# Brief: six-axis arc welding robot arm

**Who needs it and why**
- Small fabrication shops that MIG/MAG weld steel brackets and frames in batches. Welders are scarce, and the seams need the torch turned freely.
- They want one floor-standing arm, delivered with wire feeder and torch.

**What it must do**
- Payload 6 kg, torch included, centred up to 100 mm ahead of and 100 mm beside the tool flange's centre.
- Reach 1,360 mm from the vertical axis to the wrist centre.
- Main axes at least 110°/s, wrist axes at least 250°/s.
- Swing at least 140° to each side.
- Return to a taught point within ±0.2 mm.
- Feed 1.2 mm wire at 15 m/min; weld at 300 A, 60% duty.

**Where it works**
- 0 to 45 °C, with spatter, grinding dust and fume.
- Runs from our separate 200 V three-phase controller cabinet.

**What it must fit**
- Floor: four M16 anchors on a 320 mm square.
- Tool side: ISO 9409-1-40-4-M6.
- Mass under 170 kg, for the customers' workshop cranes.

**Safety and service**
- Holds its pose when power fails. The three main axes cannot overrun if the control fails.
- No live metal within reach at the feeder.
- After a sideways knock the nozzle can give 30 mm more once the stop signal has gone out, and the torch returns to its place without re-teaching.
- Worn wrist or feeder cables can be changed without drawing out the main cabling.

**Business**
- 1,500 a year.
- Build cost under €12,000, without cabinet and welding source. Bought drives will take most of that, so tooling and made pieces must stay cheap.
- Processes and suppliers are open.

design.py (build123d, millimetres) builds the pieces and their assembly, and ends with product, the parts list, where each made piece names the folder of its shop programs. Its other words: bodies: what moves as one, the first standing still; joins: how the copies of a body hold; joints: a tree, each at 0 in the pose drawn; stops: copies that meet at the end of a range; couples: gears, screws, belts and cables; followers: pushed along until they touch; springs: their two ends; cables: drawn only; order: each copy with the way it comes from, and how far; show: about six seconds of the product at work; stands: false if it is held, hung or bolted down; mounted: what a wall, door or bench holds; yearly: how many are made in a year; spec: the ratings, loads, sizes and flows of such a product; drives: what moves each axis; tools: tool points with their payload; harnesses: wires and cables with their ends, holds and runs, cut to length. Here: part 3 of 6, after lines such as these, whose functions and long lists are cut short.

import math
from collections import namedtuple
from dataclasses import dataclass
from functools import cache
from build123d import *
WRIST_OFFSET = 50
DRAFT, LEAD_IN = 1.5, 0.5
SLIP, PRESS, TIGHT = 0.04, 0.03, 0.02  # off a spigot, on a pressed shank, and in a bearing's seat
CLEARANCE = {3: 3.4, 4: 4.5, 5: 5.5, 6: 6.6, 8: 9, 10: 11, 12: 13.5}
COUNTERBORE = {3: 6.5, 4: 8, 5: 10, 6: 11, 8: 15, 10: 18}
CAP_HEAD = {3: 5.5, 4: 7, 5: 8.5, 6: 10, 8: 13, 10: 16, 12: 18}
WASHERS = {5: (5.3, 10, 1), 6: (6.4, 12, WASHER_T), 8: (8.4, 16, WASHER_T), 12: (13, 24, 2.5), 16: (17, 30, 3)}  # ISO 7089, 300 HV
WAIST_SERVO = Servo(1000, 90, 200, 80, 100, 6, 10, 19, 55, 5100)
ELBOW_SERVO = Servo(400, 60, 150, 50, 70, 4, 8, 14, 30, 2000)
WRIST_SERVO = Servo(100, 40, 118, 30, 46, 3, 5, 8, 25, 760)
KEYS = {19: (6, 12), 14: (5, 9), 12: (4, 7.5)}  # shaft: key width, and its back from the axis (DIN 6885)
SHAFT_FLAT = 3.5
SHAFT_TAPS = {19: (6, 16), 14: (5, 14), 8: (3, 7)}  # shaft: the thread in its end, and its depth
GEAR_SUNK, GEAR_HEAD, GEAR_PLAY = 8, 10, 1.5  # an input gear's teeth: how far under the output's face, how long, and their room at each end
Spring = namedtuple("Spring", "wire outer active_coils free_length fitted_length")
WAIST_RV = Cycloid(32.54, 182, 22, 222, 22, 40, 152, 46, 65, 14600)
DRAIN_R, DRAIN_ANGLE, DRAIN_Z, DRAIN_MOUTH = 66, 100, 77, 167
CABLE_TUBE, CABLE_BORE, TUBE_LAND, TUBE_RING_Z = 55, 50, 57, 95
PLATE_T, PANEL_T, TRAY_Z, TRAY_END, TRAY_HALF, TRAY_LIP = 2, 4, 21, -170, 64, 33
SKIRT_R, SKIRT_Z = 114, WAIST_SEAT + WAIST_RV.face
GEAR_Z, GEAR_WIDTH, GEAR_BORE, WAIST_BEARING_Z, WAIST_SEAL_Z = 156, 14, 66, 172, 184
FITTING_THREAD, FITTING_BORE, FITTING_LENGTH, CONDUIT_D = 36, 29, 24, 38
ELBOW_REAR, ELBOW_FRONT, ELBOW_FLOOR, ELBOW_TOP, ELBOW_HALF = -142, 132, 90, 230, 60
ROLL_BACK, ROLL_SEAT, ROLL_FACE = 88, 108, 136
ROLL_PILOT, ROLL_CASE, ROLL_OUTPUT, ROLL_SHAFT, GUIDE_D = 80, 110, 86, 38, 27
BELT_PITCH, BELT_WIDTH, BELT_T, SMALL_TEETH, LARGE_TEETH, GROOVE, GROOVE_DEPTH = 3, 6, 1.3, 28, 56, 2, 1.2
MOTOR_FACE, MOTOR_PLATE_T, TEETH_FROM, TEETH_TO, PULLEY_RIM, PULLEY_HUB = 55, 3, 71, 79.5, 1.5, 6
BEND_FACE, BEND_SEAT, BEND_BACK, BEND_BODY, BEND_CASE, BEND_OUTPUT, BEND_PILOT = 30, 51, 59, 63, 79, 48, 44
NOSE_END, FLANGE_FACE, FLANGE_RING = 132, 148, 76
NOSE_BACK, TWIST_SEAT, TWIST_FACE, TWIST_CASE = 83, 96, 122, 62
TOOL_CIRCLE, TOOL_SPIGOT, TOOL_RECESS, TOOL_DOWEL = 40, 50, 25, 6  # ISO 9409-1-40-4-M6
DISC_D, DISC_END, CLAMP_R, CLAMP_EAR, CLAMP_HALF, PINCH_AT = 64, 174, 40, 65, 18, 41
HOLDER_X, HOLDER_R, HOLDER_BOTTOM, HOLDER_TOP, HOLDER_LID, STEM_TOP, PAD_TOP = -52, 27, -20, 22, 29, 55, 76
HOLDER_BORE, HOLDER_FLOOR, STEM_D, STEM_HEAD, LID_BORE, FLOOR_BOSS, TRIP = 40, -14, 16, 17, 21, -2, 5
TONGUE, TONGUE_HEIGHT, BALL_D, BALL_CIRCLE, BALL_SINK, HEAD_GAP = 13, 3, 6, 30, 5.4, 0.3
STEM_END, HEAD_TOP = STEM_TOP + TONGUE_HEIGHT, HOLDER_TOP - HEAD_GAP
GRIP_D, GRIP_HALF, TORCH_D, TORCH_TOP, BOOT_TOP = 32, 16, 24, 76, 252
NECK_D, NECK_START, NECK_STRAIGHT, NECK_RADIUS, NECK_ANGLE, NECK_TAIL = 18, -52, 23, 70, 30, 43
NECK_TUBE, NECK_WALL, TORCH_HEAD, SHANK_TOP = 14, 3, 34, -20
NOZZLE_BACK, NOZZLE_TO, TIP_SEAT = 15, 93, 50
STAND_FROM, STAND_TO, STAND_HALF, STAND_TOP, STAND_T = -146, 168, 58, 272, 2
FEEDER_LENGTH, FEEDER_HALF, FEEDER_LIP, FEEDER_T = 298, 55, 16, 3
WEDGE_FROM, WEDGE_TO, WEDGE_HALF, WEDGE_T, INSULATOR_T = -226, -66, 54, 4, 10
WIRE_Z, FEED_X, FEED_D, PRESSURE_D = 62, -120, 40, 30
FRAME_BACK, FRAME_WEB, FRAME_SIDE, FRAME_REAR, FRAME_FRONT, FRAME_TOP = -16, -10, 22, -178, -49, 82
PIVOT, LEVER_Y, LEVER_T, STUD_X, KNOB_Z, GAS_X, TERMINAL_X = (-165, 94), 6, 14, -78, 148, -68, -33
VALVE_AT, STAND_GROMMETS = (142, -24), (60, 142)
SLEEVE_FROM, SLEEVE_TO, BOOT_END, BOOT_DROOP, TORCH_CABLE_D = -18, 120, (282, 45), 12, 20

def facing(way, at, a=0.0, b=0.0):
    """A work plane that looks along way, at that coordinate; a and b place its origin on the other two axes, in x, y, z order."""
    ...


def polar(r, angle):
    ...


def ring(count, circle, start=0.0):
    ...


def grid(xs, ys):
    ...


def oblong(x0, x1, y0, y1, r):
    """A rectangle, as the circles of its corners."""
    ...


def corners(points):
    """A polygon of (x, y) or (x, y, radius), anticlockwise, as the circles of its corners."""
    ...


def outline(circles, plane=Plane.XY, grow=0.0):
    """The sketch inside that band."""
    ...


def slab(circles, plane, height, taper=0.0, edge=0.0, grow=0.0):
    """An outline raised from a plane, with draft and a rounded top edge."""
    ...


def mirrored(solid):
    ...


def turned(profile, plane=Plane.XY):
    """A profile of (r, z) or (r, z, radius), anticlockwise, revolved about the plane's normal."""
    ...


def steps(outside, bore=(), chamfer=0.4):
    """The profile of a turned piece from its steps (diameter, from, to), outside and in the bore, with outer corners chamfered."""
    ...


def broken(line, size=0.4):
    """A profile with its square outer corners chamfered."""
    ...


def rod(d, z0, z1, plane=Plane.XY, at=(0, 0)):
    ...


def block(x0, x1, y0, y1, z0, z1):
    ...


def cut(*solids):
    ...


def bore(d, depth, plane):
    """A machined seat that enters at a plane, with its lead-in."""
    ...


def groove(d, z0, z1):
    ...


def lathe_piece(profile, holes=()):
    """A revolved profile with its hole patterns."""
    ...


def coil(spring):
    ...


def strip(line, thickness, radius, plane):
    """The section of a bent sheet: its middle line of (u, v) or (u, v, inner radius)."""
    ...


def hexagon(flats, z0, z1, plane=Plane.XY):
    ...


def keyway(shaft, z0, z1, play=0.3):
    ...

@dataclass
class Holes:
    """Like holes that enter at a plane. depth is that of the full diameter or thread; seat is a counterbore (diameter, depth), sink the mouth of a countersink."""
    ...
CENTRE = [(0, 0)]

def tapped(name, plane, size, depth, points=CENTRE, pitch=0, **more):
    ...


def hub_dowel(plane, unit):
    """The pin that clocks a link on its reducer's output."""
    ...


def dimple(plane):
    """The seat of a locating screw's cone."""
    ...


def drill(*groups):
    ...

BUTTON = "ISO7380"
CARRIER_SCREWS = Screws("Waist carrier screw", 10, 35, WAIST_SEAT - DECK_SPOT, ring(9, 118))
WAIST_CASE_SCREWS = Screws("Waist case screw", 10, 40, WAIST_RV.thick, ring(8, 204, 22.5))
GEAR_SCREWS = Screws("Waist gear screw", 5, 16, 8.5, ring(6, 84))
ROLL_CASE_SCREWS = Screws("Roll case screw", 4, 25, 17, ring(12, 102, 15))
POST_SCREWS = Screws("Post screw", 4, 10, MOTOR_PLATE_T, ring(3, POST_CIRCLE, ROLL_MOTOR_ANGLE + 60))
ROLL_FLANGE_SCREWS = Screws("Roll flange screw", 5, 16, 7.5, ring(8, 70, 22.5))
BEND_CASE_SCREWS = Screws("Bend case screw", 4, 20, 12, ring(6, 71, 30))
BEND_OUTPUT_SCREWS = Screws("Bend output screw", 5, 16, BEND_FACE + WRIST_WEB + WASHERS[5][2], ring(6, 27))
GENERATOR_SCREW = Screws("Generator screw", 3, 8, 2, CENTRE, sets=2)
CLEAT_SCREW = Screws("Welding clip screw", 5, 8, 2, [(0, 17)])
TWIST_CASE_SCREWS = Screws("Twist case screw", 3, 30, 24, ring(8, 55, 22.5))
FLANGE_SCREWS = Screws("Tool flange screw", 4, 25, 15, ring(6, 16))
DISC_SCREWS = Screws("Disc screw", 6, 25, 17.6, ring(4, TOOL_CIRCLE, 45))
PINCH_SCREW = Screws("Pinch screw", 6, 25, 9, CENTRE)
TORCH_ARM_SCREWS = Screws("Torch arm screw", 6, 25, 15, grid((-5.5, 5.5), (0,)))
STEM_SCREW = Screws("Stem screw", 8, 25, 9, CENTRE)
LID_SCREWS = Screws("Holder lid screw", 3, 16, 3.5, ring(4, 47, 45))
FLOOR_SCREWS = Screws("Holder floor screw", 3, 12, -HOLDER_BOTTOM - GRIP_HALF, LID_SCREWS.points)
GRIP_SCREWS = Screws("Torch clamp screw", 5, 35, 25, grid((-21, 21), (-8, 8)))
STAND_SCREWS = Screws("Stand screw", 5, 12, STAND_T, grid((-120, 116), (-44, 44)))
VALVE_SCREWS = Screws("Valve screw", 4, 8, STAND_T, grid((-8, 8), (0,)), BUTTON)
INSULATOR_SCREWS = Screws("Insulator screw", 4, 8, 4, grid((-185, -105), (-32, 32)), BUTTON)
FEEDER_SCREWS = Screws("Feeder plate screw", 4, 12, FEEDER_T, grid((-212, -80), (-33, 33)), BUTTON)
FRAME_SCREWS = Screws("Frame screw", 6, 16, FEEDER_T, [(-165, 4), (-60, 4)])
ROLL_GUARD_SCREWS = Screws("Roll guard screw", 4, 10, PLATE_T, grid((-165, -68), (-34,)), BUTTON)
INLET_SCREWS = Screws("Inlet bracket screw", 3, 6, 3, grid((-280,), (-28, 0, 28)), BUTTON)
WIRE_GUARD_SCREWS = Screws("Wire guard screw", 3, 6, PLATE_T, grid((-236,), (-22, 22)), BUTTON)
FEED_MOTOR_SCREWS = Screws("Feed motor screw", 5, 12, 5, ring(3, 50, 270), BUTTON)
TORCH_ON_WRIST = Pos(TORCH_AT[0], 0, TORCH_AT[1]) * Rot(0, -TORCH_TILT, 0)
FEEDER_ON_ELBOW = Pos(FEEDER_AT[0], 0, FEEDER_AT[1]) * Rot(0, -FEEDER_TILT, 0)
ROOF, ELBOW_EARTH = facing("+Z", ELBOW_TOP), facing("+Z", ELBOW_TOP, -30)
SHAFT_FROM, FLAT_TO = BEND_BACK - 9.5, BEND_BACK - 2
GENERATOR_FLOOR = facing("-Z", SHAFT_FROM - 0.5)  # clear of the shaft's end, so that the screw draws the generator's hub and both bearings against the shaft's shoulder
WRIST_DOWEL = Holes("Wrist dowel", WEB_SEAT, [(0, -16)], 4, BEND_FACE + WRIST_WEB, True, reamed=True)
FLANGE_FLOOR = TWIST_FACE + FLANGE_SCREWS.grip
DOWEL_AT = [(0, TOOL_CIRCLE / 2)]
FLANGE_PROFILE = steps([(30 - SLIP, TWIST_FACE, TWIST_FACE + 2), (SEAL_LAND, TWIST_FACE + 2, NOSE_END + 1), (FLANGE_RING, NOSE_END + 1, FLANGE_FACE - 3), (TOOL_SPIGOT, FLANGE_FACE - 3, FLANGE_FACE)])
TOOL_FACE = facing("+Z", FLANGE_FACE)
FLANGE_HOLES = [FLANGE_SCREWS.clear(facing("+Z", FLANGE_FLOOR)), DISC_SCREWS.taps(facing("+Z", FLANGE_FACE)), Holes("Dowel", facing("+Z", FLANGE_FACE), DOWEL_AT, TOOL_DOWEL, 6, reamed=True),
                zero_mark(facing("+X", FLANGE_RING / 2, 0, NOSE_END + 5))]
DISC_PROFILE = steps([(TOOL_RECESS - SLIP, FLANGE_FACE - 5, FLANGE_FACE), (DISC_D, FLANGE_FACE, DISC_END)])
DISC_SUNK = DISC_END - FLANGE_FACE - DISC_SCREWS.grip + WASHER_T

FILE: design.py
DISC_HOLES = [Holes(DISC_SCREWS.name, facing("+Z", DISC_END), DISC_SCREWS.points, CLEARANCE[6], DISC_END - FLANGE_FACE, True, seat=(13, DISC_SUNK)),
              Holes("Dowel", facing("+Z", DISC_END), DOWEL_AT, TOOL_DOWEL, DISC_END - FLANGE_FACE, True, reamed=True), dimple(facing("+X", DISC_D / 2, 0, (FLANGE_FACE + DISC_END) / 2))]


def make_tool_flange():
    with BuildPart() as flange:
        add(turned(FLANGE_PROFILE))
        cut(bore(TOOL_RECESS, FLANGE_FACE - FLANGE_FLOOR, TOOL_FACE))
        drill(*FLANGE_HOLES)
    return flange.part


def make_insulating_disc():
    return lathe_piece(DISC_PROFILE, DISC_HOLES)


# ================================================================ torch holder and torch
CLAMP_FROM, CLAMP_TO = FLANGE_FACE + 1, DISC_END - 1
SLIT, SLIT_X, FOOT_X, JAW_RELIEF = 2, -6, 5.5, 1  # the torch arm stands on one jaw, and leaves the other free to close
CLAMP_MIDDLE = (CLAMP_FROM + CLAMP_TO) / 2
CLAMP_ROOT = math.sqrt((CLAMP_R + 9) ** 2 - (CLAMP_HALF + 9) ** 2) + 0.1
CLAMP_OUTLINE = [(0, 0, CLAMP_R), (CLAMP_HALF + 9, CLAMP_ROOT, -9), *oblong(-CLAMP_HALF, CLAMP_HALF, 0, CLAMP_EAR, 2)[1:3], (-CLAMP_HALF - 9, CLAMP_ROOT, -9)]
PINCH_FACE, EAR_FACE = facing("-X", SLIT_X, PINCH_AT, CLAMP_MIDDLE), facing("+Y", CLAMP_EAR, FOOT_X, CLAMP_MIDDLE)
KEY_PINS = Holes("Key pin", EAR_FACE, grid((0,), (-7.5, 7.5)), 4, 8, reamed=True)
CLAMP_LOCK = tapped("Locating screw", facing("+X", CLAMP_R, 0, CLAMP_MIDDLE), 8, 9, through=True)
CLAMP_HOLES = [PINCH_SCREW.clear(PINCH_FACE.offset(PINCH_SCREW.grip + 7), 7), PINCH_SCREW.taps(PINCH_FACE), TORCH_ARM_SCREWS.taps(EAR_FACE), KEY_PINS, CLAMP_LOCK]


def make_flange_clamp():
    with BuildPart() as clamp:
        extrude(outline(CLAMP_OUTLINE, facing("+Z", CLAMP_FROM)), CLAMP_TO - CLAMP_FROM)
        cut(bore(DISC_D, CLAMP_TO - CLAMP_FROM, facing("+Z", CLAMP_TO)), block(SLIT_X - SLIT, SLIT_X, 0, CLAMP_EAR, CLAMP_FROM, CLAMP_TO))
        cut(block(-CLAMP_HALF, SLIT_X, CLAMP_EAR - JAW_RELIEF, CLAMP_EAR, CLAMP_FROM, CLAMP_TO))
        drill(*CLAMP_HOLES)
    return clamp.part


def on_wrist(x, z, r):
    p = (TORCH_ON_WRIST * Pos(x, 0, z)).position
    return p.X, p.Z, r


TORCH_ARM_HALF, ARM_FOOT = 16, WRIST_OFFSET + CLAMP_EAR
TORCH_ARM_OUTLINE = corners([(CLAMP_FROM, ARM_FOOT, 1), (186, ARM_FOOT, 15), on_wrist(-88, STEM_TOP, 14), on_wrist(-32, STEM_TOP, 4), on_wrist(-32, PAD_TOP, 4), on_wrist(-76, PAD_TOP, 10),
                             (172, ARM_FOOT + TORCH_ARM_SCREWS.grip, 15), (CLAMP_FROM, ARM_FOOT + TORCH_ARM_SCREWS.grip, 3)])
ARM_SOLE = Plane(facing("+Z", ARM_FOOT + TORCH_ARM_SCREWS.grip, CLAMP_MIDDLE, FOOT_X).location * Rot(0, 0, 90))
STEM_SEAT = Plane(TORCH_ON_WRIST * facing("-Z", STEM_TOP, HOLDER_X).location)
STEM_SLOT = [(0, y, TONGUE / 2) for y in (-6, 6)]  # takes the stem's tongue
TORCH_ARM_HOLES = [TORCH_ARM_SCREWS.clear(ARM_SOLE), Holes(KEY_PINS.name, ARM_SOLE.offset(1), KEY_PINS.points, KEY_PINS.d, TORCH_ARM_SCREWS.grip + 1, True, reamed=True),
                   STEM_SCREW.clear(Plane(TORCH_ON_WRIST * Pos(HOLDER_X, 0, PAD_TOP)), PAD_TOP - STEM_END - STEM_SCREW.grip)]


def make_torch_arm():
    with BuildPart() as arm:
        extrude(outline(TORCH_ARM_OUTLINE, Plane.XZ), TORCH_ARM_HALF, both=True)
        cut(slab(STEM_SLOT, STEM_SEAT, -TONGUE_HEIGHT))
        drill(*TORCH_ARM_HOLES)
    return arm.part


# Set in the lid, the balls rest in cones in the stem's head, and bring the torch back without play. Unevenly spaced, they seat in one position only.
SEAT_BALLS = [polar(BALL_CIRCLE / 2, side * angle) for side in (1, -1) for angle in (20, 90, 145)]
BALL_Z = HEAD_TOP - BALL_SINK / 2 + BALL_D / math.sqrt(2)
HOLDER_SPRING = Spring(4.5, 38, 2.25, 43.5, STEM_HEAD - HOLDER_FLOOR)  # 620 N: the holder rocks off its seat at 8 N m, and turns out of it at 9
STEM_RIM = HOLDER_BORE / 2 - 0.6
STEM_PROFILE = broken([(0, FLOOR_BOSS + TRIP), (STEM_D / 2, FLOOR_BOSS + TRIP), (STEM_D / 2, STEM_HEAD), (STEM_RIM - 0.7, STEM_HEAD, 0), (STEM_RIM, HEAD_TOP - 2), (STEM_RIM, HEAD_TOP),
                       (STEM_D / 2, HEAD_TOP), (STEM_D / 2, STEM_END), (0, STEM_END)])
STEM_HOLES = [STEM_SCREW.taps(facing("+Z", STEM_END)), Holes("Ball seat", facing("+Z", HEAD_TOP), SEAT_BALLS, 3.8, HEAD_TOP - STEM_HEAD, True, sink=BALL_SINK)]
TONGUE_FLAT, TONGUE_FROM = (TONGUE - SLIP) / 2, STEM_TOP - 0.5
LID_PROFILE = steps([(2 * HOLDER_R + 4, HOLDER_TOP, HOLDER_LID), (36, HOLDER_LID, HOLDER_LID + 5)], [(LID_BORE, HOLDER_TOP, HOLDER_LID + 5)])
LID_HOLES = [LID_SCREWS.clear(facing("+Z", HOLDER_LID), 3.5), Holes("Seat ball", facing("-Z", HOLDER_TOP), SEAT_BALLS, BALL_D - 0.03, 2, reamed=True)]
HOLDER_OUTLINE = [(HOLDER_X, 0, HOLDER_R), *oblong(-20, -1, -HOLDER_R, HOLDER_R, 1)[:2]]
HOLDER_FACE, GRIP_FACE = facing("+Z", HOLDER_TOP, HOLDER_X), facing("+X", -1)
SWITCH_HOLE = tapped("Collision switch", facing("-Z", HOLDER_BOTTOM), 8, FLOOR_BOSS - HOLDER_BOTTOM, pitch=1, through=True)
SWITCH_NOSE, SWITCH_BACK = 0.5 - SWITCH_HOLE.depth, 9.5
HOLDER_HOLES = [LID_SCREWS.taps(HOLDER_FACE), GRIP_SCREWS.taps(GRIP_FACE), FLOOR_SCREWS.taps(facing("-Z", -GRIP_HALF, HOLDER_X))]
HOLDER_FLOOR_PROFILE = steps([(2 * HOLDER_R, HOLDER_BOTTOM, -GRIP_HALF), (HOLDER_BORE - 0.1, -GRIP_HALF, HOLDER_FLOOR), (STEM_D, HOLDER_FLOOR, FLOOR_BOSS)])
HOLDER_FLOOR_HOLES = [FLOOR_SCREWS.clear(SWITCH_HOLE.plane), SWITCH_HOLE]
HOLDER_STEP = -21
GRIP_OUTLINE = oblong(1, GRIP_SCREWS.grip - 1, -HOLDER_R, HOLDER_R, 1.5)
GRIP_LOCK = tapped("Locating screw", GRIP_FACE.offset(GRIP_SCREWS.grip), 8, 9, through=True)
GRIP_HOLES = [GRIP_SCREWS.clear(GRIP_LOCK.plane), GRIP_LOCK]
BELLOWS_OUTSIDE = [(20, HOLDER_LID), (19.8, HOLDER_LID + 8, 2), (15.5, HOLDER_LID + 11, 1), (14.5, HOLDER_LID + 15, 2), (10, HOLDER_LID + 18, 1), (9.8, STEM_TOP - TRIP - 0.5)]
BELLOWS_INSIDE = [(7.8, STEM_TOP - TRIP - 0.5), (7.95, HOLDER_LID + 17), (12.8, HOLDER_LID + 13.8), (13.8, HOLDER_LID + 9.8), (17.4, HOLDER_LID + 7), (17.55, HOLDER_LID)]


def make_holder_stem():
    with BuildPart() as stem:
        add(turned(STEM_PROFILE))
        cut(*[block(*sorted((side * TONGUE_FLAT, side * STEM_D)), -STEM_D, STEM_D, TONGUE_FROM, STEM_END) for side in (1, -1)])
        drill(*STEM_HOLES)
    return stem.part


def make_holder_spring():
    return coil(HOLDER_SPRING)


def make_holder_lid():
    return lathe_piece(LID_PROFILE, LID_HOLES)


def make_holder_boot():
    return lathe_piece(BELLOWS_OUTSIDE + BELLOWS_INSIDE)


def make_holder_floor():
    return lathe_piece(HOLDER_FLOOR_PROFILE, HOLDER_FLOOR_HOLES)


def make_holder_body():
    with BuildPart() as holder:
        extrude(outline(HOLDER_OUTLINE, facing("+Z", -GRIP_HALF)), HOLDER_TOP + GRIP_HALF)
        cut(block(HOLDER_STEP, 0, -40, 40, GRIP_HALF, HOLDER_TOP))
        cut(bore(HOLDER_BORE, HOLDER_TOP + GRIP_HALF, HOLDER_FACE), rod(GRIP_D, -30, 30))
        drill(*HOLDER_HOLES)
    return holder.part


def make_torch_clamp():
    with BuildPart() as cap:
        extrude(outline(GRIP_OUTLINE), GRIP_HALF, both=True)
        cut(rod(GRIP_D, -30, 30))
        drill(*GRIP_HOLES)
    return cap.part


TORCH_FOOT, HEAD_FROM, NECK_COVER_FROM, NECK_LOCK_Z, TORCH_COLLAR, TORCH_SPIGOT = -19, -50, -54, -42, TORCH_TOP - 6, 100
SHANK_NOSE, NOSE_ROOT = 15, SHANK_TOP - 10  # the O-ring lies on a smaller nose, and so passes the screw's hole untouched
NOSE_DRILL, SOCKET_DRILL = SHANK_NOSE - 0.5, NECK_D - 0.5
TORCH_BODY_PROFILE = broken([(NECK_D / 2, HEAD_FROM), (TORCH_HEAD / 2, HEAD_FROM), (TORCH_HEAD / 2, TORCH_FOOT - 3), (TORCH_D / 2, TORCH_FOOT - 3), (TORCH_D / 2, TORCH_TOP), (10, TORCH_TOP), (10, TORCH_SPIGOT),
                             (5, TORCH_SPIGOT), (5, SHANK_TOP + 1, 0), (NOSE_DRILL / 2, SHANK_TOP + 1), (NOSE_DRILL / 2, SHANK_TOP), (SHANK_NOSE / 2, SHANK_TOP),
                             (SHANK_NOSE / 2, NOSE_ROOT + 1.75), (SOCKET_DRILL / 2, NOSE_ROOT + 1), (SOCKET_DRILL / 2, NOSE_ROOT), (NECK_D / 2, NOSE_ROOT)], 0.8)
# its cone clocks the neck and presses the shank on the body's bore, which takes the welding current across
NECK_LOCK = tapped("Locating screw", facing("-Y", -TORCH_HEAD / 2, 0, NECK_LOCK_Z), 8, 10, through=True)
TORCH_SLEEVE_PROFILE = steps([(GRIP_D, TORCH_FOOT - 3, TORCH_COLLAR)], [(TORCH_D + 0.1, TORCH_FOOT - 3, TORCH_COLLAR)])
SLEEVE_DIMPLE, SHANK_DIMPLE = dimple(facing("+X", GRIP_D / 2)), dimple(facing("-Y", -NECK_D / 2, 0, NECK_LOCK_Z))
NECK_COVER_PROFILE = [(NECK_D / 2 + 0.2, NECK_COVER_FROM), (21, NECK_COVER_FROM, 5), (21, TORCH_FOOT + 2, 1), (TORCH_HEAD / 2 + 0.05, TORCH_FOOT + 2), (TORCH_HEAD / 2 + 0.05, HEAD_FROM), (NECK_D / 2 + 0.2, HEAD_FROM)]
NECK_COVER_HOLE = Holes("Key", NECK_LOCK.plane.offset(4), CENTRE, 8.5, 5, True)
NECK_SPIGOT, NECK_RING_Z = NECK_TUBE - 2 * NECK_WALL - 0.08, SHANK_TOP - 4
NECK_SHANK_PROFILE = steps([(NECK_SPIGOT, NECK_START - 10, NECK_START), (NECK_D - SLIP, NECK_START, NOSE_ROOT), (SHANK_NOSE - 2 * SLIP, NOSE_ROOT, SHANK_TOP)], [(5, NECK_START - 10, SHANK_TOP)])
NECK_GROOVE = (SHANK_NOSE - 2.4, NECK_RING_Z - 1, NECK_RING_Z + 1)
NECK_KNEE = Pos(-NECK_RADIUS, 0, NECK_START - NECK_STRAIGHT)
NECK_END = NECK_KNEE * Rot(0, NECK_ANGLE, 0) * Pos(NECK_RADIUS, 0, -NECK_TAIL) * Rot(180, 0, 0)
BUSH_FROM, NOZZLE_SEAT, RUN_OUT = 6, 36, 2.5
HOLDER_THREAD, BUSH_THREAD = (12, 1, NOZZLE_SEAT, BUSH_FROM + RUN_OUT), (16, 1, NOZZLE_SEAT, NOZZLE_BACK + RUN_OUT)
TIP_HOLDER_PROFILE = steps([(NECK_SPIGOT, -10, 0), (NECK_TUBE, 0, BUSH_FROM), (12, BUSH_FROM, NOZZLE_SEAT), (10, NOZZLE_SEAT, TIP_SEAT)], [(5, -10, TIP_SEAT)])
TIP_HOLDER_HOLES = [tapped("Contact tip", facing("+Z", TIP_SEAT), 6, 8), Holes("Gas", facing("+X", 5, 0, NOZZLE_SEAT + 3), CENTRE, 2.5, 10, True)]
NOZZLE_BUSH_PROFILE = steps([(NECK_D, BUSH_FROM, NOZZLE_BACK), (16, NOZZLE_BACK, NOZZLE_SEAT)], [(12.2, BUSH_FROM, BUSH_FROM + RUN_OUT), (12, BUSH_FROM + RUN_OUT, NOZZLE_SEAT)], 0)
FERRULE_PROFILE = steps([(20, 0, NOZZLE_BACK)], [(NECK_D, 0, NOZZLE_BACK)], 0.3)  # dead, like the nozzle: it lies on the bush and over the jacket's end
BUSH_HOLE, NOZZLE_HOLE = tapped("Tip holder", facing("+Z", NOZZLE_SEAT), 12, NOZZLE_SEAT - BUSH_FROM - RUN_OUT, pitch=1, through=True), tapped("Bush", facing("-Z", NOZZLE_BACK), 16, 24, pitch=1)
NOZZLE_PROFILE = [(8.25, NOZZLE_BACK), (10, NOZZLE_BACK), (10, NOZZLE_TO - 22), (8.5, NOZZLE_TO), (7.5, NOZZLE_TO), (7.5, NOZZLE_BACK + RUN_OUT), (8.25, NOZZLE_BACK + RUN_OUT)]


def make_torch_body():
    return lathe_piece(TORCH_BODY_PROFILE, [NECK_LOCK])


def make_torch_sleeve():
    return lathe_piece(TORCH_SLEEVE_PROFILE, [SLEEVE_DIMPLE])


def make_neck_cover():
    return lathe_piece(NECK_COVER_PROFILE, [NECK_COVER_HOLE])


def make_neck_shank():
    with BuildPart() as shank:
        add(turned(NECK_SHANK_PROFILE))
        cut(groove(*NECK_GROOVE))
        drill(SHANK_DIMPLE)
    return shank.part


def swan_neck(d, hole, tail):
    with BuildPart() as neck:
        with BuildLine(Plane.XZ) as path:
            Line((0, NECK_START), (0, NECK_START - NECK_STRAIGHT))
            knee = CenterArc((-NECK_RADIUS, NECK_START - NECK_STRAIGHT), NECK_RADIUS, 0, -NECK_ANGLE)
            Line(knee @ 1, knee @ 1 + (knee % 1) * tail)
        with BuildSketch(Plane.XY.offset(NECK_START)):
            Circle(d / 2)
            Circle(hole / 2, mode=Mode.SUBTRACT)
        sweep(path=path.wire())
    return neck.part


def make_torch_neck():
    return swan_neck(NECK_TUBE, NECK_TUBE - 2 * NECK_WALL, NECK_TAIL)


def make_tip_holder():
    return lathe_piece(TIP_HOLDER_PROFILE, TIP_HOLDER_HOLES)


def make_gas_nozzle():
    return lathe_piece(NOZZLE_PROFILE, [NOZZLE_HOLE])


# ================================================================ wire feeder
STAND_MIDDLE = (ELBOW_TOP + STAND_TOP) / 2
STAND_SIDE = [(34, ELBOW_TOP + STAND_T / 2), (STAND_HALF - STAND_T / 2, ELBOW_TOP + STAND_T / 2), (STAND_HALF - STAND_T / 2, STAND_TOP - STAND_T / 2)]
STAND_LINE = [(-y, z) for y, z in STAND_SIDE] + STAND_SIDE[::-1]
VALVE_SEAT = facing("+Z", STAND_TOP - STAND_T, *VALVE_AT)
STAND_EYES = Holes("Grommet", facing("+Y", STAND_HALF, 0, STAND_MIDDLE), grid(STAND_GROMMETS, (0,)), 22, STAND_T, True)


def make_feeder_stand():
    with BuildPart() as stand:
        extrude(strip(STAND_LINE, STAND_T, STAND_T, facing("+X", STAND_FROM)), STAND_TO - STAND_FROM, dir=(1, 0, 0))
        drill(STAND_SCREWS.clear(ROOF.offset(STAND_T)), VALVE_SCREWS.clear(VALVE_SEAT.offset(STAND_T)), STAND_EYES)
        drill(Holes("Driver", facing("+Z", STAND_TOP), STAND_SCREWS.points, 10, STAND_T, True))
    return stand.part


def on_feeder(x, z):
    p = (FEEDER_ON_ELBOW.inverse() * Pos(x, 0, z)).position
    return p.X, p.Z


WEDGE_LINE = [(y * (WEDGE_HALF - WEDGE_T / 2), z) for y, z in ((-1, -110), (-1, -INSULATOR_T - WEDGE_T / 2), (1, -INSULATOR_T - WEDGE_T / 2), (1, -110))]
WEDGE_TOP = facing("+Z", -INSULATOR_T)
CLEAT_SEAT = facing("+Y", WEDGE_HALF, -150, -28)  # takes the pull of the welding source's cable
WEDGE_HOLES = [INSULATOR_SCREWS.taps(WEDGE_TOP, WEDGE_T), CLEAT_SCREW.taps(CLEAT_SEAT, WEDGE_T)]


def make_feeder_wedge():
    side = [on_feeder(-72, STAND_TOP), on_feeder(84, STAND_TOP), (WEDGE_TO, -20), (WEDGE_TO, 0), (WEDGE_FROM, 0), (WEDGE_FROM, -20)]
    with BuildPart() as wedge:
        extrude(strip(WEDGE_LINE, WEDGE_T, WEDGE_T, facing("+X", -FEEDER_LENGTH)), FEEDER_LENGTH, dir=(1, 0, 0))
        extrude(outline(corners(side), Plane.XZ), STAND_HALF, both=True, mode=Mode.INTERSECT)
        cut(rod(14, -STAND_HALF, STAND_HALF, Plane.XZ, (-106, -41)), *[rod(10, -WEDGE_T, 0, WEDGE_TOP, p) for p in FEEDER_SCREWS.points])
        drill(*WEDGE_HOLES)
    return wedge.part


INSULATOR_OUTLINE = oblong(WEDGE_FROM, WEDGE_TO, -WEDGE_HALF, WEDGE_HALF, 3)
INSULATOR_HOLES = [INSULATOR_SCREWS.clear(Plane.XY, INSULATOR_T - INSULATOR_SCREWS.grip), FEEDER_SCREWS.taps(Plane.XY, INSULATOR_T),
                   Holes("Frame screw head", Plane.XY, FRAME_SCREWS.points[:1], 14, INSULATOR_T, True)]


def make_feeder_insulator():
    with BuildPart() as plate:
        extrude(outline(INSULATOR_OUTLINE, WEDGE_TOP), INSULATOR_T)
        drill(*INSULATOR_HOLES)
    return plate.part


FEEDER_DECK = facing("+Z", FEEDER_T)
FEEDER_LINE = [(y * (FEEDER_HALF - FEEDER_T / 2), z) for y, z in ((-1, FEEDER_LIP), (-1, FEEDER_T / 2), (1, FEEDER_T / 2), (1, FEEDER_LIP))]
FEEDER_PLATE_HOLES = [INLET_SCREWS.taps(FEEDER_DECK, FEEDER_T), WIRE_GUARD_SCREWS.taps(FEEDER_DECK, FEEDER_T)]


def make_feeder_plate():
    with BuildPart() as plate:
        extrude(strip(FEEDER_LINE, FEEDER_T, FEEDER_T, facing("+X", -FEEDER_LENGTH)), FEEDER_LENGTH, dir=(1, 0, 0))
        fillet(plate.edges().filter_by(Axis.Y).group_by(Axis.Z)[-1], 8)
        drill(FEEDER_SCREWS.clear(FEEDER_DECK), FRAME_SCREWS.clear(FEEDER_DECK), *FEEDER_PLATE_HOLES)
    return plate.part


INLET_T, INLET_HALF = INLET_SCREWS.grip, 24
INLET_LINE = [(-FEEDER_LENGTH + INLET_T / 2, WIRE_Z + 30), (-FEEDER_LENGTH + INLET_T / 2, FEEDER_T + INLET_T / 2), (-FEEDER_LENGTH + 28, FEEDER_T + INLET_T / 2)]
INLET_HOLE = tapped("Conduit socket", facing("-X", -FEEDER_LENGTH, 0, WIRE_Z), 12, INLET_T, pitch=1, through=True)


def make_inlet_bracket():
    with BuildPart() as bracket:
        extrude(strip(INLET_LINE, INLET_T, INLET_T, Plane.XZ), 2 * INLET_HALF, both=True)
        drill(INLET_SCREWS.clear(FEEDER_DECK.offset(INLET_T)), INLET_HOLE)
    return bracket.part


WIRE_GUARD_FROM, WIRE_GUARD_TO, WIRE_GUARD_FOOT = -293, FRAME_REAR - 1, FEEDER_T + PLATE_T / 2
WIRE_GUARD_LINE = [(-27, WIRE_GUARD_FOOT), (-14, WIRE_GUARD_FOOT), (-14, WIRE_Z + 13), (14, WIRE_Z + 13), (14, WIRE_GUARD_FOOT), (27, WIRE_GUARD_FOOT)]


def make_wire_guard():
    """It covers the live wire between the conduit socket and the frame."""
    with BuildPart() as guard:
        extrude(strip(WIRE_GUARD_LINE, PLATE_T, PLATE_T, facing("+X", WIRE_GUARD_FROM)), WIRE_GUARD_TO - WIRE_GUARD_FROM, dir=(1, 0, 0))
        cut(block(-FEEDER_LENGTH, -268, -FEEDER_HALF, FEEDER_HALF, 0, 7.5))  # over the inlet bracket's foot
        drill(WIRE_GUARD_SCREWS.clear(FEEDER_DECK.offset(PLATE_T)))
    return guard.part


FEED_Z, PRESSURE_Z = WIRE_Z - FEED_D / 2, WIRE_Z + PRESSURE_D / 2
WIRE_LINE = facing("+X", 0, 0, WIRE_Z)
FEED_AXIS = facing("+Y", 0, FEED_X, FEED_Z)
INLET_TO, OUTLET_FROM, GUIDE_SHANK, POWER_SHANK, FEED_PILOT = -152, -88, 8, 18, 24
# Only the wire, its guide, the rims of its two rolls and the power block are live: two bushes, the hub and the lever keep them from the frame and the motor,
# and the roll and wire guards, the power bush's shroud and the terminal's boot from the hand.
POWER_BUSH_D, POWER_HEAD, INLET_BUSH_D, GUIDE_HEAD, FEED_HUB_D = 22, FRAME_FRONT + 3, 16, FRAME_REAR - 3, 26
STUD_AT = (STUD_X, LEVER_Y + LEVER_T / 2)
FRAME_UNDER = facing("-Z", FEEDER_T, 0, 2 * FRAME_SCREWS.points[0][1])
GAS_HOLE = tapped("Gas elbow", facing("-Y", FRAME_BACK, GAS_X, WIRE_Z), 10, 9, pitch=1, through=True)
ROLL_GUARD_SEAT = facing("+Y", FRAME_SIDE)
ROLL_HOOD = corners([(OUTLET_FROM + 1, 70, 2), (STUD_X, 70, 2), (STUD_X, 105, 10), (-149, 105, 2), (-149, 97, 2), (OUTLET_FROM + 1, 97, 3)])  # over the pressure roll

FRAME_HOLES = [FEED_MOTOR_SCREWS.clear(FEED_AXIS.offset(FRAME_WEB), 1), Holes("Motor pilot", FEED_AXIS.offset(FRAME_WEB), CENTRE, FEED_PILOT, FRAME_WEB - FRAME_BACK, True, reamed=True),
               tapped("Pivot screw", facing("+Y", LEVER_Y - 0.1, *PIVOT), 6, 12), FRAME_SCREWS.taps(FRAME_UNDER), tapped("Stud", facing("+Z", FRAME_TOP, *STUD_AT), 6, 12), GAS_HOLE,
               Holes("Power bush", WIRE_LINE.offset(FRAME_FRONT), CENTRE, POWER_BUSH_D, FRAME_FRONT - OUTLET_FROM + 1, reamed=True),
               Holes("Inlet bush", facing("-X", FRAME_REAR, 0, WIRE_Z), CENTRE, INLET_BUSH_D, INLET_TO - FRAME_REAR + 1, True, reamed=True), ROLL_GUARD_SCREWS.taps(ROLL_GUARD_SEAT)]


@cache
def frame_casting(stock=0):
    back, rear, front = facing("-Y", -FRAME_BACK + stock), FRAME_REAR - 8, FRAME_FRONT + 8
    web = corners([(rear, -10), (front, -10), (front, FRAME_TOP), (STUD_X + 1, FRAME_TOP, 3), (STUD_X + 1, PIVOT[1] + 12, 11), (rear, PIVOT[1] + 12, 16)])
    with BuildPart() as frame:
        for side, top in ((web, FRAME_WEB), (oblong(rear, INLET_TO, -10, FRAME_TOP - 4, 5), FRAME_SIDE), (oblong(OUTLET_FROM, front, -10, FRAME_TOP, 5), FRAME_SIDE),
                          ([(*PIVOT, 10)], LEVER_Y - 0.1 + stock), (ROLL_HOOD, LEVER_Y - 2)):
            add(mirrored(slab(side, back, top - FRAME_BACK + stock, DRAFT)))
        add(block(FRAME_REAR - stock, FRAME_FRONT + stock, -50, 50, FEEDER_T - stock, 200), mode=Mode.INTERSECT)
    return frame.part


def make_feeder_frame():
    with BuildPart() as frame:
        add(frame_casting())
        drill(*FRAME_HOLES)
    return frame.part


ROLL_GUARD_SIDE = [(x, -z, 4) for x, z in ((FRAME_REAR + 2, FRAME_TOP), (INLET_TO, FRAME_TOP), (INLET_TO, PIVOT[1] + 4), (OUTLET_FROM, PIVOT[1] + 4), (FRAME_FRONT - 2, FRAME_TOP),
                                           (FRAME_FRONT - 2, FEEDER_T + 3), (FRAME_REAR + 2, FEEDER_T + 3))]


def make_roll_guard():
    with BuildPart() as guard:
        extrude(outline(corners(ROLL_GUARD_SIDE)), PLATE_T)
        drill(ROLL_GUARD_SCREWS.clear(facing("+Z", PLATE_T)))
    return guard.part


FEED_HALF, WIRE_D = 5.5, 1.2
FEED_ROLL_PROFILE = steps([(FEED_D, -FEED_HALF, FEED_HALF)], [(FEED_HUB_D, -FEED_HALF, FEED_HALF)])
FEED_HUB_PROFILE = steps([(FEED_HUB_D - 0.06, -FEED_HALF, FEED_HALF)], [(12, -FEED_HALF, FEED_HALF)])
HUB_KEYWAY = [(x, 0, KEYS[12][0] / 2) for x in (0, KEYS[12][1])]
FEED_ROOT, FEED_FLAT, FEED_FLANK = FEED_D / 2 - 1.15, 0.5, polar(2, 30)  # a 60 degree V, in which the wire stands 0.2 proud
LEVER_OUTLINE = corners([(-175, 85, 8), (-142, 85, 8), (-131, 66, 9), (-109, 66, 9), (-99, 90, 8), (-68, 90, 3), (-68, 103, 3), (-175, 103, 8)])
LEVER_TOP, LEVER_FACE = 103, LEVER_Y + LEVER_T
LEVER_HOLES = [Holes("Pivot", facing("+Y", LEVER_FACE, *PIVOT), CENTRE, 8, LEVER_T, True, reamed=True), Holes("Roll pin", facing("+Y", LEVER_FACE, FEED_X, PRESSURE_Z), CENTRE, 10, LEVER_T, True, reamed=True),
               Holes("Stud", facing("+Z", LEVER_TOP, *STUD_AT), CENTRE, 8, 13, True)]
ROLL_PIN_PROFILE = steps([(10 + TIGHT / 2, -4.5, 4.5), (14, 4.5, LEVER_Y), (10 + PRESS, LEVER_Y, LEVER_FACE)], chamfer=0.3)
KNOB_PROFILE = [(0, KNOB_Z), (13, KNOB_Z, 1), (14.5, KNOB_Z + 66, 4), (0, KNOB_Z + 66)]
KNOB_HOLE = tapped("Stud", facing("-Z", KNOB_Z), 6, 30)
PRESSURE_SPRING = Spring(2, 14, 12, 62, KNOB_Z - LEVER_TOP)  # 130 N, and 250 N on the wire
POWER_END = SLEEVE_FROM - 2
PLUG_STEPS = [(13, -42), (12, GAS_X - 3), (11, -79)]  # diameter and end: each O-ring passes the cross holes in a wider step
PLUG_RINGS = [(12, GAS_X + 5), (11, GAS_X - 7.5)]
POWER_PROFILE = broken([(1.5, -103), (2.5, -103), (7, OUTLET_FROM - 1), (POWER_SHANK / 2 - SLIP, OUTLET_FROM + 3), (POWER_SHANK / 2 - SLIP, POWER_HEAD), (20, POWER_HEAD), (20, POWER_END),
                        (PLUG_STEPS[0][0] / 2, POWER_END), *[p for (d, z), (smaller, _) in zip(PLUG_STEPS, PLUG_STEPS[1:]) for p in ((d / 2, z), (smaller / 2, z - 0.3 * (d - smaller)))],
                        (PLUG_STEPS[2][0] / 2, PLUG_STEPS[2][1]), (1.5, PLUG_STEPS[2][1], 0)])
SHROUD_D, SHROUD_END = 46, SLEEVE_FROM - 0.5
POWER_BUSH_PROFILE = steps([(POWER_BUSH_D - 2 * SLIP, OUTLET_FROM - 1, FRAME_FRONT), (SHROUD_D, FRAME_FRONT, SHROUD_END)], [(POWER_SHANK, OUTLET_FROM - 1, POWER_HEAD), (40.4, POWER_HEAD, SHROUD_END)])
POWER_BUSH_HOLES = [Holes("Gas", facing("-X", -POWER_BUSH_D / 2, 0, GAS_X), CENTRE, 5, 3, True), Holes("Key", facing("+Y", SHROUD_D / 2, 0, TERMINAL_X), CENTRE, CLEARANCE[6], 4, True)]
TERMINAL_FLAT = 16  # 24 x 26 and open all round, for the palm of a right-angle 70 mm2 lug
TERMINAL = tapped("Welding terminal", facing("+X", TERMINAL_FLAT, 0, TERMINAL_X), 8, 12, through=True)
PLUG_SCREW = tapped("Plug screw", facing("+Y", 20, 0, TERMINAL_X), 6, 15, through=True)
POWER_HOLES = [TERMINAL, PLUG_SCREW, Holes("Gas", facing("-X", -POWER_SHANK / 2 - 1, 0, GAS_X), CENTRE, 4, 6, True)]
INLET_GUIDE_PROFILE = [(3, GUIDE_HEAD - 3), (6, GUIDE_HEAD - 3), (6, GUIDE_HEAD), (GUIDE_SHANK / 2 + PRESS, GUIDE_HEAD), (GUIDE_SHANK / 2 + PRESS, INLET_TO), (2.2, -138), (1.25, -138), (1.25, GUIDE_HEAD - 1.25)]
INLET_BUSH_PROFILE = steps([(20, GUIDE_HEAD, FRAME_REAR), (INLET_BUSH_D - 2 * SLIP, FRAME_REAR, INLET_TO)], [(GUIDE_SHANK, GUIDE_HEAD, INLET_TO)])


def make_feed_roll():
    with BuildPart() as roll:
        add(turned(FEED_ROLL_PROFILE))
        cut(turned([(FEED_ROOT + k * FEED_FLANK[0], side * (FEED_FLAT / 2 + k * FEED_FLANK[1])) for side, k in ((-1, 0), (-1, 1), (1, 1), (1, 0))]))
    return roll.part


def make_feed_roll_hub():
    with BuildPart() as hub:
        add(turned(FEED_HUB_PROFILE))
        cut(slab(HUB_KEYWAY, facing("-Z", FEED_HALF), 2 * FEED_HALF))
    return hub.part


def make_pressure_lever():
    with BuildPart() as lever:
        extrude(outline(LEVER_OUTLINE, facing("-Y", LEVER_FACE)), LEVER_T)
        drill(*LEVER_HOLES)
    return lever.part


def make_roll_pin():
    return lathe_piece(ROLL_PIN_PROFILE)


def make_pressure_spring():
    return coil(PRESSURE_SPRING)


def make_pressure_knob():
    return lathe_piece(KNOB_PROFILE, [KNOB_HOLE])


def make_power_block():
    with BuildPart() as power:
        add(turned(POWER_PROFILE))
        cut(block(TERMINAL_FLAT, 21, -20, 20, POWER_HEAD, POWER_END))
        drill(*POWER_HOLES)
    return power.part


def make_power_bush():
    with BuildPart() as bush:
        add(turned(POWER_BUSH_PROFILE))
        cut(block(TERMINAL_FLAT, SHROUD_D, -SHROUD_D, SHROUD_D, FRAME_FRONT, SHROUD_END))
        drill(*POWER_BUSH_HOLES)
    return bush.part


def make_inlet_bush():
    return lathe_piece(INLET_BUSH_PROFILE)


def make_inlet_guide():
    return lathe_piece(INLET_GUIDE_PROFILE)


BOOT_D, SLEEVE_WALL = 30, 2.6
SLEEVE_ROWS = [(SLEEVE_FROM, 22, 24), (20, 21.4, 22), (60, 20.6, 18), (92, 19, 10), (SLEEVE_TO - 10, 17.6, 5.8), (SLEEVE_TO, 17.4, 5.5)]  # x, radius, height of the ridge's centre


@cache
def sleeve_body(grow=0.0):
    with BuildPart() as sleeve:
        loft([outline([(0, 0, r), (0, ridge, 12)], facing("+Z", x), grow) for x, r, ridge in SLEEVE_ROWS])
    return sleeve.part


def make_cable_sleeve():
    with BuildPart() as sleeve:
        add(sleeve_body())
        cut(sleeve_body(-SLEEVE_WALL))
    return sleeve.part


# ================================================================ bought parts
@cache
def make_screw(standard, size, length):
    r, tip = size / 2, 0.12 * min(size, 5)
    if standard == BUTTON:
        height = 0.55 * size
        head = [(0.95 * size, 0), (0.95 * size, 0.15 * height), (0.66 * size, height, 0.4 * size)]
    else:
        height = size
        head = [(CAP_HEAD[size] / 2, 0), (CAP_HEAD[size] / 2, 0.9 * size), (CAP_HEAD[size] / 2 - 0.09 * size, size)]
    with BuildPart() as screw:
        add(turned([(0, -length), (r - tip, -length), (r, tip - length), (r, 0), *head, (0, height)]))
        keys = {3: 2, 4: 2.5, 5: 3, 6: 4} if standard == BUTTON else {3: 2.5, 4: 3, 5: 4, 6: 5, 8: 6, 10: 8, 12: 10}
        cut(hexagon(keys[size], 0.45 * height, height))
    return screw.part


def joined(*solids, less=()):
    with BuildPart() as unit:
        for solid in solids:
            add(solid)
        for solid in less:
            cut(solid)
    return unit.part


@cache
def make_washer(size):
    hole, across, thickness = WASHERS[size]
    return joined(rod(across, 0, thickness), less=[rod(hole, 0, thickness)])


@cache
def make_dowel(d, length):
    return lathe_piece(steps([(d, 0, length)], chamfer=d / 10))


def make_bearing(d, outside, width):
    """Inner and outer ring."""
    race = d + 0.32 * (outside - d)
    return lathe_piece(steps([(race, 0, width)], [(d, 0, width)], 0.3)), lathe_piece(steps([(outside, 0, width)], [(race + 0.1, 0, width)], 0.3))


def make_lip_seal(d, outside, width):
    r, big = d / 2, outside / 2
    return lathe_piece([(r + 1, 0), (big, 0), (big, width), (big - 1.5, width), (big - 1.5, 1.5), (r + 2.2, 1.5), (r + 1.5, width - 0.5), (r, width - 0.5), (r, width - 1.5)])


def make_o_ring(d, cord):
    with BuildPart() as seal:
        Torus((d + cord) / 2, cord / 2)
    return seal.part


def ring_groove(d, cord, z):
    """Groove for an O-ring in a spigot, 20% squeeze."""
    return groove(d - 1.6 * cord, z - 0.68 * cord, z + 0.68 * cord)


def power_socket(servo):
    return servo.square / 2 + 4, 0, -round((0.5 if servo is WAIST_SERVO else 0.22) * servo.length)


def encoder_socket(servo):
    return servo.square / 2 + 4, 0, -round(0.88 * servo.length)


def shaft_key(servo):
    return (12, 27) if servo is ELBOW_SERVO else (10, 32)


def shaft_tap(servo):
    return tapped("Shaft end", facing("+Z", servo.shaft_length), *SHAFT_TAPS[servo.shaft])


def make_servo(servo):
    """Stator with flange, brake, encoder and rotor; the flange's face is at z = 0 and the shaft points up."""
    half, length, shaft, keyed = servo.square / 2, servo.length, servo.shaft, servo.shaft in KEYS
    brake, encoder, drum = -round(0.58 * length), -round(0.8 * length), round(0.52 * servo.square)
    square = oblong(-half, half, -half, half, 0.08 * servo.square)
    relief = CAP_HEAD[servo.screw] / 2 + 1.5
    flutes = [slab(oblong(x - relief, 2 * x, x - relief, 2 * x, relief), facing("+Z", -length), length - servo.flange).rotate(Axis.Z, 90 * k) for x in [servo.circle / math.sqrt(8)] for k in range(4)]

    def outlet(mouth, width, height):
        return block(0.3 * servo.square, mouth[0], -width / 2, width / 2, mouth[2] - height / 2, mouth[2] + height / 2)

    stator = joined(slab(square, facing("+Z", brake), -brake), turned(steps([(servo.pilot - SLIP, -1, 6 if keyed else 2.5)])), outlet(power_socket(servo), *((24, 24) if half > 40 else (14, 11))),
                    less=[*flutes, rod(shaft + 0.08, brake, 6), rod(drum + 1, brake + 6, -12), *[rod(CLEARANCE[servo.screw], -servo.flange, 0, at=p) for p in ring(4, servo.circle, 45)],
                          *[ring_groove(servo.pilot, 1.5, 3)] * keyed])
    brake_case = joined(slab(square, facing("-Z", brake), brake - encoder, edge=1.5, grow=-0.6), less=[*flutes, rod(shaft + 1, encoder, brake), rod(1.2 * drum + 1, brake - 10.2, brake - 5.8)])
    encoder_cap = joined(slab(oblong(-half, half, -half, half, 0.7 * half), facing("-Z", encoder), length + encoder, edge=3, grow=-1.5), outlet(encoder_socket(servo), *((18, 18) if half > 40 else (14, 8))),
                         less=[*flutes, rod(drum + 2, 4 - length, encoder)])
    rotor = joined(turned(steps([(drum, encoder - 10, encoder - 8), (shaft, encoder - 8, brake - 10), (1.2 * drum, brake - 10, brake - 6), (shaft, brake - 6, brake + 6.05), (drum, brake + 6.05, -12.05),
                                 (shaft - 0.02, -12.05, servo.shaft_length)])),
                   *([keyway(shaft, *shaft_key(servo), 0)] if keyed else []),
                   less=[*shaft_tap(servo).solids(), *[block(SHAFT_FLAT, 5, -5, 5, 8, servo.shaft_length)] * (not keyed)])
    return stator, brake_case, encoder_cap, rotor


def make_cycloid(unit, case_screws, hub_screws, centre, hole):
    """Case and output carrier of a cycloidal reducer; the case's seat is at z = 0 and the output looks up."""
    race, seal = (6 - unit.inset, unit.body - 11), unit.body - 7
    case = joined(turned(steps([(unit.spigot - SLIP, -unit.inset, 0), (unit.flange, 0, unit.thick), (unit.spigot - 1, unit.thick, unit.body)],
                               [(unit.output + 0.06, -unit.inset, race[0]), (unit.output + 8.1, *race), (unit.output + 0.06, race[1], seal), (unit.output + 13, seal, unit.body)])),
                  less=[ring_groove(unit.spigot, 2.5, -6), *case_screws.clear(facing("+Z", unit.thick)).solids()])
    carrier = lathe_piece(steps([(unit.output - SLIP, -unit.inset, race[0] + 0.03), (unit.output + 8, race[0] + 0.03, race[1] - 0.03), (unit.output - SLIP, race[1] - 0.03, unit.face)], centre),
                          [hub_screws.taps(facing("+Z", unit.face)), hole])
    return case, carrier


def make_arm_reducer(unit, case_screws, hub_screws, servo, screw):
    """Case, carrier and input gear; the gear is keyed, and the floor of its bore is screwed against the shaft's end."""
    top = unit.face - GEAR_SUNK
    under, end = top - GEAR_HEAD, top - screw.grip
    motor_z = end - servo.shaft_length
    centre = [(unit.hub + 2, -unit.inset, under - GEAR_PLAY), (unit.hub + 9, under - GEAR_PLAY, top + GEAR_PLAY), (unit.hub - 8, top + GEAR_PLAY, unit.face)]
    gear = joined(turned(steps([(unit.hub, motor_z + 8, end + 6), (0.55 * unit.hub, end + 6, under), (unit.hub + 8, under, top)])),
                  less=[rod(servo.shaft, motor_z, end), keyway(servo.shaft, motor_z, motor_z + shaft_key(servo)[1] + 2), *screw.clear(facing("+Z", top)).solids()])
    return *make_cycloid(unit, case_screws, hub_screws, centre, hub_dowel(facing("+Z", unit.face), unit)), gear


SLEEVE_TAPS = GEAR_SCREWS.taps(facing("+Z", GEAR_Z), 10)


def make_waist_reducer():
    centre = [(98, -WAIST_RV.inset, -13), (WAIST_RV.hub + 0.08, -13, 0), (TUBE_LAND, 0, WAIST_RV.face)]
    sleeve = steps([(WAIST_RV.hub, SKIRT_Z + 0.05, GEAR_Z - 10), (96, GEAR_Z - 10, GEAR_Z), (GEAR_BORE - SLIP, GEAR_Z, WAIST_BEARING_Z), (WAIST_RV.hub + TIGHT / 2, WAIST_BEARING_Z, WAIST_BEARING_Z + 10)],
                   [(57, SKIRT_Z + 0.05, WAIST_BEARING_Z + 10)])
    drain = Holes("Drain", facing("+Z", WAIST_RV.face), [polar(DRAIN_R, -DRAIN_ANGLE)], 6, WAIST_RV.face + WAIST_RV.inset, True)
    return *make_cycloid(WAIST_RV, WAIST_CASE_SCREWS, CARRIER_SCREWS, centre, drain), lathe_piece(sleeve, [SLEEVE_TAPS])


ROLL_TOP = ROLL_SEAT + ROLL_CASE_SCREWS.grip
POST_TAPS = tapped("Post", facing("-Z", ROLL_BACK), 4, 8, [(u, -v) for u, v in POST_SCREWS.points])
ROLL_TAPS, BEND_TAPS, TWIST_TAPS = ROLL_FLANGE_SCREWS.taps(facing("+Z", ROLL_FACE)), BEND_OUTPUT_SCREWS.taps(facing("-Z", BEND_FACE), 14), FLANGE_SCREWS.taps(facing("+Z", TWIST_FACE), 11)


def make_roll_reducer():
    """Circular spline with the crossed roller bearing's outer ring, output, and hollow wave generator."""
    case = steps([(ROLL_PILOT - SLIP, ROLL_BACK, ROLL_SEAT), (ROLL_CASE, ROLL_SEAT, ROLL_TOP)], [(ROLL_SHAFT + 0.06, ROLL_BACK, 94), (62, 94, 112), (92.1, 112, 121), (ROLL_OUTPUT + 0.06, 121, ROLL_TOP)])
    output = steps([(92, 112.03, 120.97), (ROLL_OUTPUT - SLIP, 120.97, ROLL_FACE)], [(ROLL_SHAFT + 0.06, 112.03, ROLL_FACE)])
    generator = steps([(ROLL_SHAFT - SLIP, TEETH_FROM - 1, 94.05), (60, 94.05, 106), (ROLL_SHAFT - SLIP, 106, ROLL_FACE - 4)], [(29, TEETH_FROM - 1, ROLL_FACE - 4)])
    return lathe_piece(case, [ROLL_CASE_SCREWS.clear(facing("+Z", ROLL_TOP)), POST_TAPS]), lathe_piece(output, [ROLL_TAPS]), lathe_piece(generator)


def wave_generator(outside, floor, flat):
    """Its D bore ends in a web at the plane floor, through which a screw goes into the shaft's end; the flat, which is so long, carries the torque."""
    socket = rod(8 + SLIP / 2, -20, 0, floor) - floor * block(SHAFT_FLAT + 0.02, 5, -4, 4, -flat, 0)
    return joined(turned(steps(outside)), less=[socket, *GENERATOR_SCREW.clear(floor.offset(GENERATOR_SCREW.grip)).solids()])


def make_bend_reducer():
    front, back = GENERATOR_FLOOR.origin.Z - GENERATOR_SCREW.grip, FLAT_TO - 0.5
    case = steps([(BEND_BODY - SLIP, BEND_FACE + 3, BEND_SEAT), (BEND_CASE, BEND_SEAT, BEND_BACK)], [(BEND_OUTPUT + 0.06, BEND_FACE + 3, 35.97), (54.1, 35.97, 44.03), (BEND_PILOT, 44.03, BEND_BACK)])
    output = steps([(BEND_OUTPUT - SLIP, BEND_FACE, 36), (54, 36, 44), (BEND_PILOT - 0.2, 44, back)], [(COUNTERBORE[3], BEND_FACE, 44), (BEND_PILOT - 1.8, 44, back)])
    dowel = Holes(WRIST_DOWEL.name, BEND_TAPS.plane, [(u, -v) for u, v in WRIST_DOWEL.points], WRIST_DOWEL.d, 6, reamed=True)
    generator = wave_generator([(BEND_PILOT - 2, front, back), (10.5, back, BEND_BACK)], GENERATOR_FLOOR, back - GENERATOR_FLOOR.origin.Z)
    return lathe_piece(case, [BEND_CASE_SCREWS.clear(facing("+Z", BEND_BACK + 4))]), lathe_piece(output, [BEND_TAPS, dowel]), generator


def make_twist_reducer():
    top, race, end = TWIST_SEAT + TWIST_CASE_SCREWS.grip, (TWIST_SEAT + 13, TWIST_SEAT + 20), NOSE_BACK + WRIST_SERVO.shaft_length
    hub = end + GENERATOR_SCREW.grip
    case = steps([(TWIST_CASE - SLIP, TWIST_SEAT, top)], [(40, TWIST_SEAT, race[0] - 0.03), (49.1, race[0] - 0.03, race[1] + 0.03), (44.1, race[1] + 0.03, top)])
    output = steps([(39.8, TWIST_SEAT + 2, race[0]), (49, *race), (44, race[1], TWIST_FACE + 1.8)], [(38.2, TWIST_SEAT + 2, hub + 1), (COUNTERBORE[3], hub + 1, TWIST_FACE), (30, TWIST_FACE, TWIST_FACE + 1.8)])
    generator = wave_generator([(38, TWIST_SEAT + 2, end), (14, end, hub)], facing("+Z", end), end - TWIST_SEAT)
    return lathe_piece(case, [TWIST_CASE_SCREWS.clear(facing("+Z", top))]), lathe_piece(output, [TWIST_TAPS]), generator


def make_belt(wheels):
    plane = facing("+Z", (TEETH_FROM + TEETH_TO - BELT_WIDTH) / 2)
    return joined(slab(wheels, plane, BELT_WIDTH, grow=BELT_T), less=[slab(wheels, plane, BELT_WIDTH)])


def stud_part(d, length, *solids, less=()):
    """A bought part on a threaded stud that points down."""
    return joined(rod(d, -length, 0), *solids, less=less)


def make_buffer(d, height, thread, stud):
    return stud_part(thread, stud, slab([(0, 0, d / 2)], Plane.XY, height, edge=3))


def make_spacer(thread, flats, length, stud):
    return stud_part(thread, stud, hexagon(flats, 0, length), less=[rod(thread, length - 10, length)])


def make_locknut(d, flats, height):
    return joined(hexagon(flats, 0, height), less=[rod(d, 0, height)])


def make_fitting():
    return stud_part(FITTING_THREAD, 10, hexagon(46, 0, 8), turned([(0, 8), (23.5, 8), (23.5, FITTING_LENGTH, 4), (0, FITTING_LENGTH)]), less=[rod(FITTING_BORE, -10, 8), rod(CONDUIT_D, 8, FITTING_LENGTH)])


def make_grommet(hole, wall, clear):
    return lathe_piece(steps([(hole + 4, -wall - 2, -wall), (hole, -wall, 0), (hole + 6, 0, 2.5)], [(clear, -wall - 2, 2.5)], 0.8))


def make_clip(d, screw):
    """A P-clip round a cable that runs along x."""
    half, tab, eye = screw.size + 1, screw.points[0][1], facing("+X", 0, 0, d / 2 + 1.6)
    return joined(block(-half, half, *sorted((0, tab + math.copysign(half, tab))), 0, screw.grip), rod(d + 3, -half, half, eye), less=[rod(d, -half, half, eye), *screw.clear(facing("+Z", screw.grip)).solids()])


def make_lifting_eye():  # DIN 580 M12
    return stud_part(12, 20, turned([(0, 0), (15, 0), (15, 4), (8, 11), (0, 11)]), Solid.make_torus(21, 6, Plane.XZ.shift_origin((0, 0, 28))))
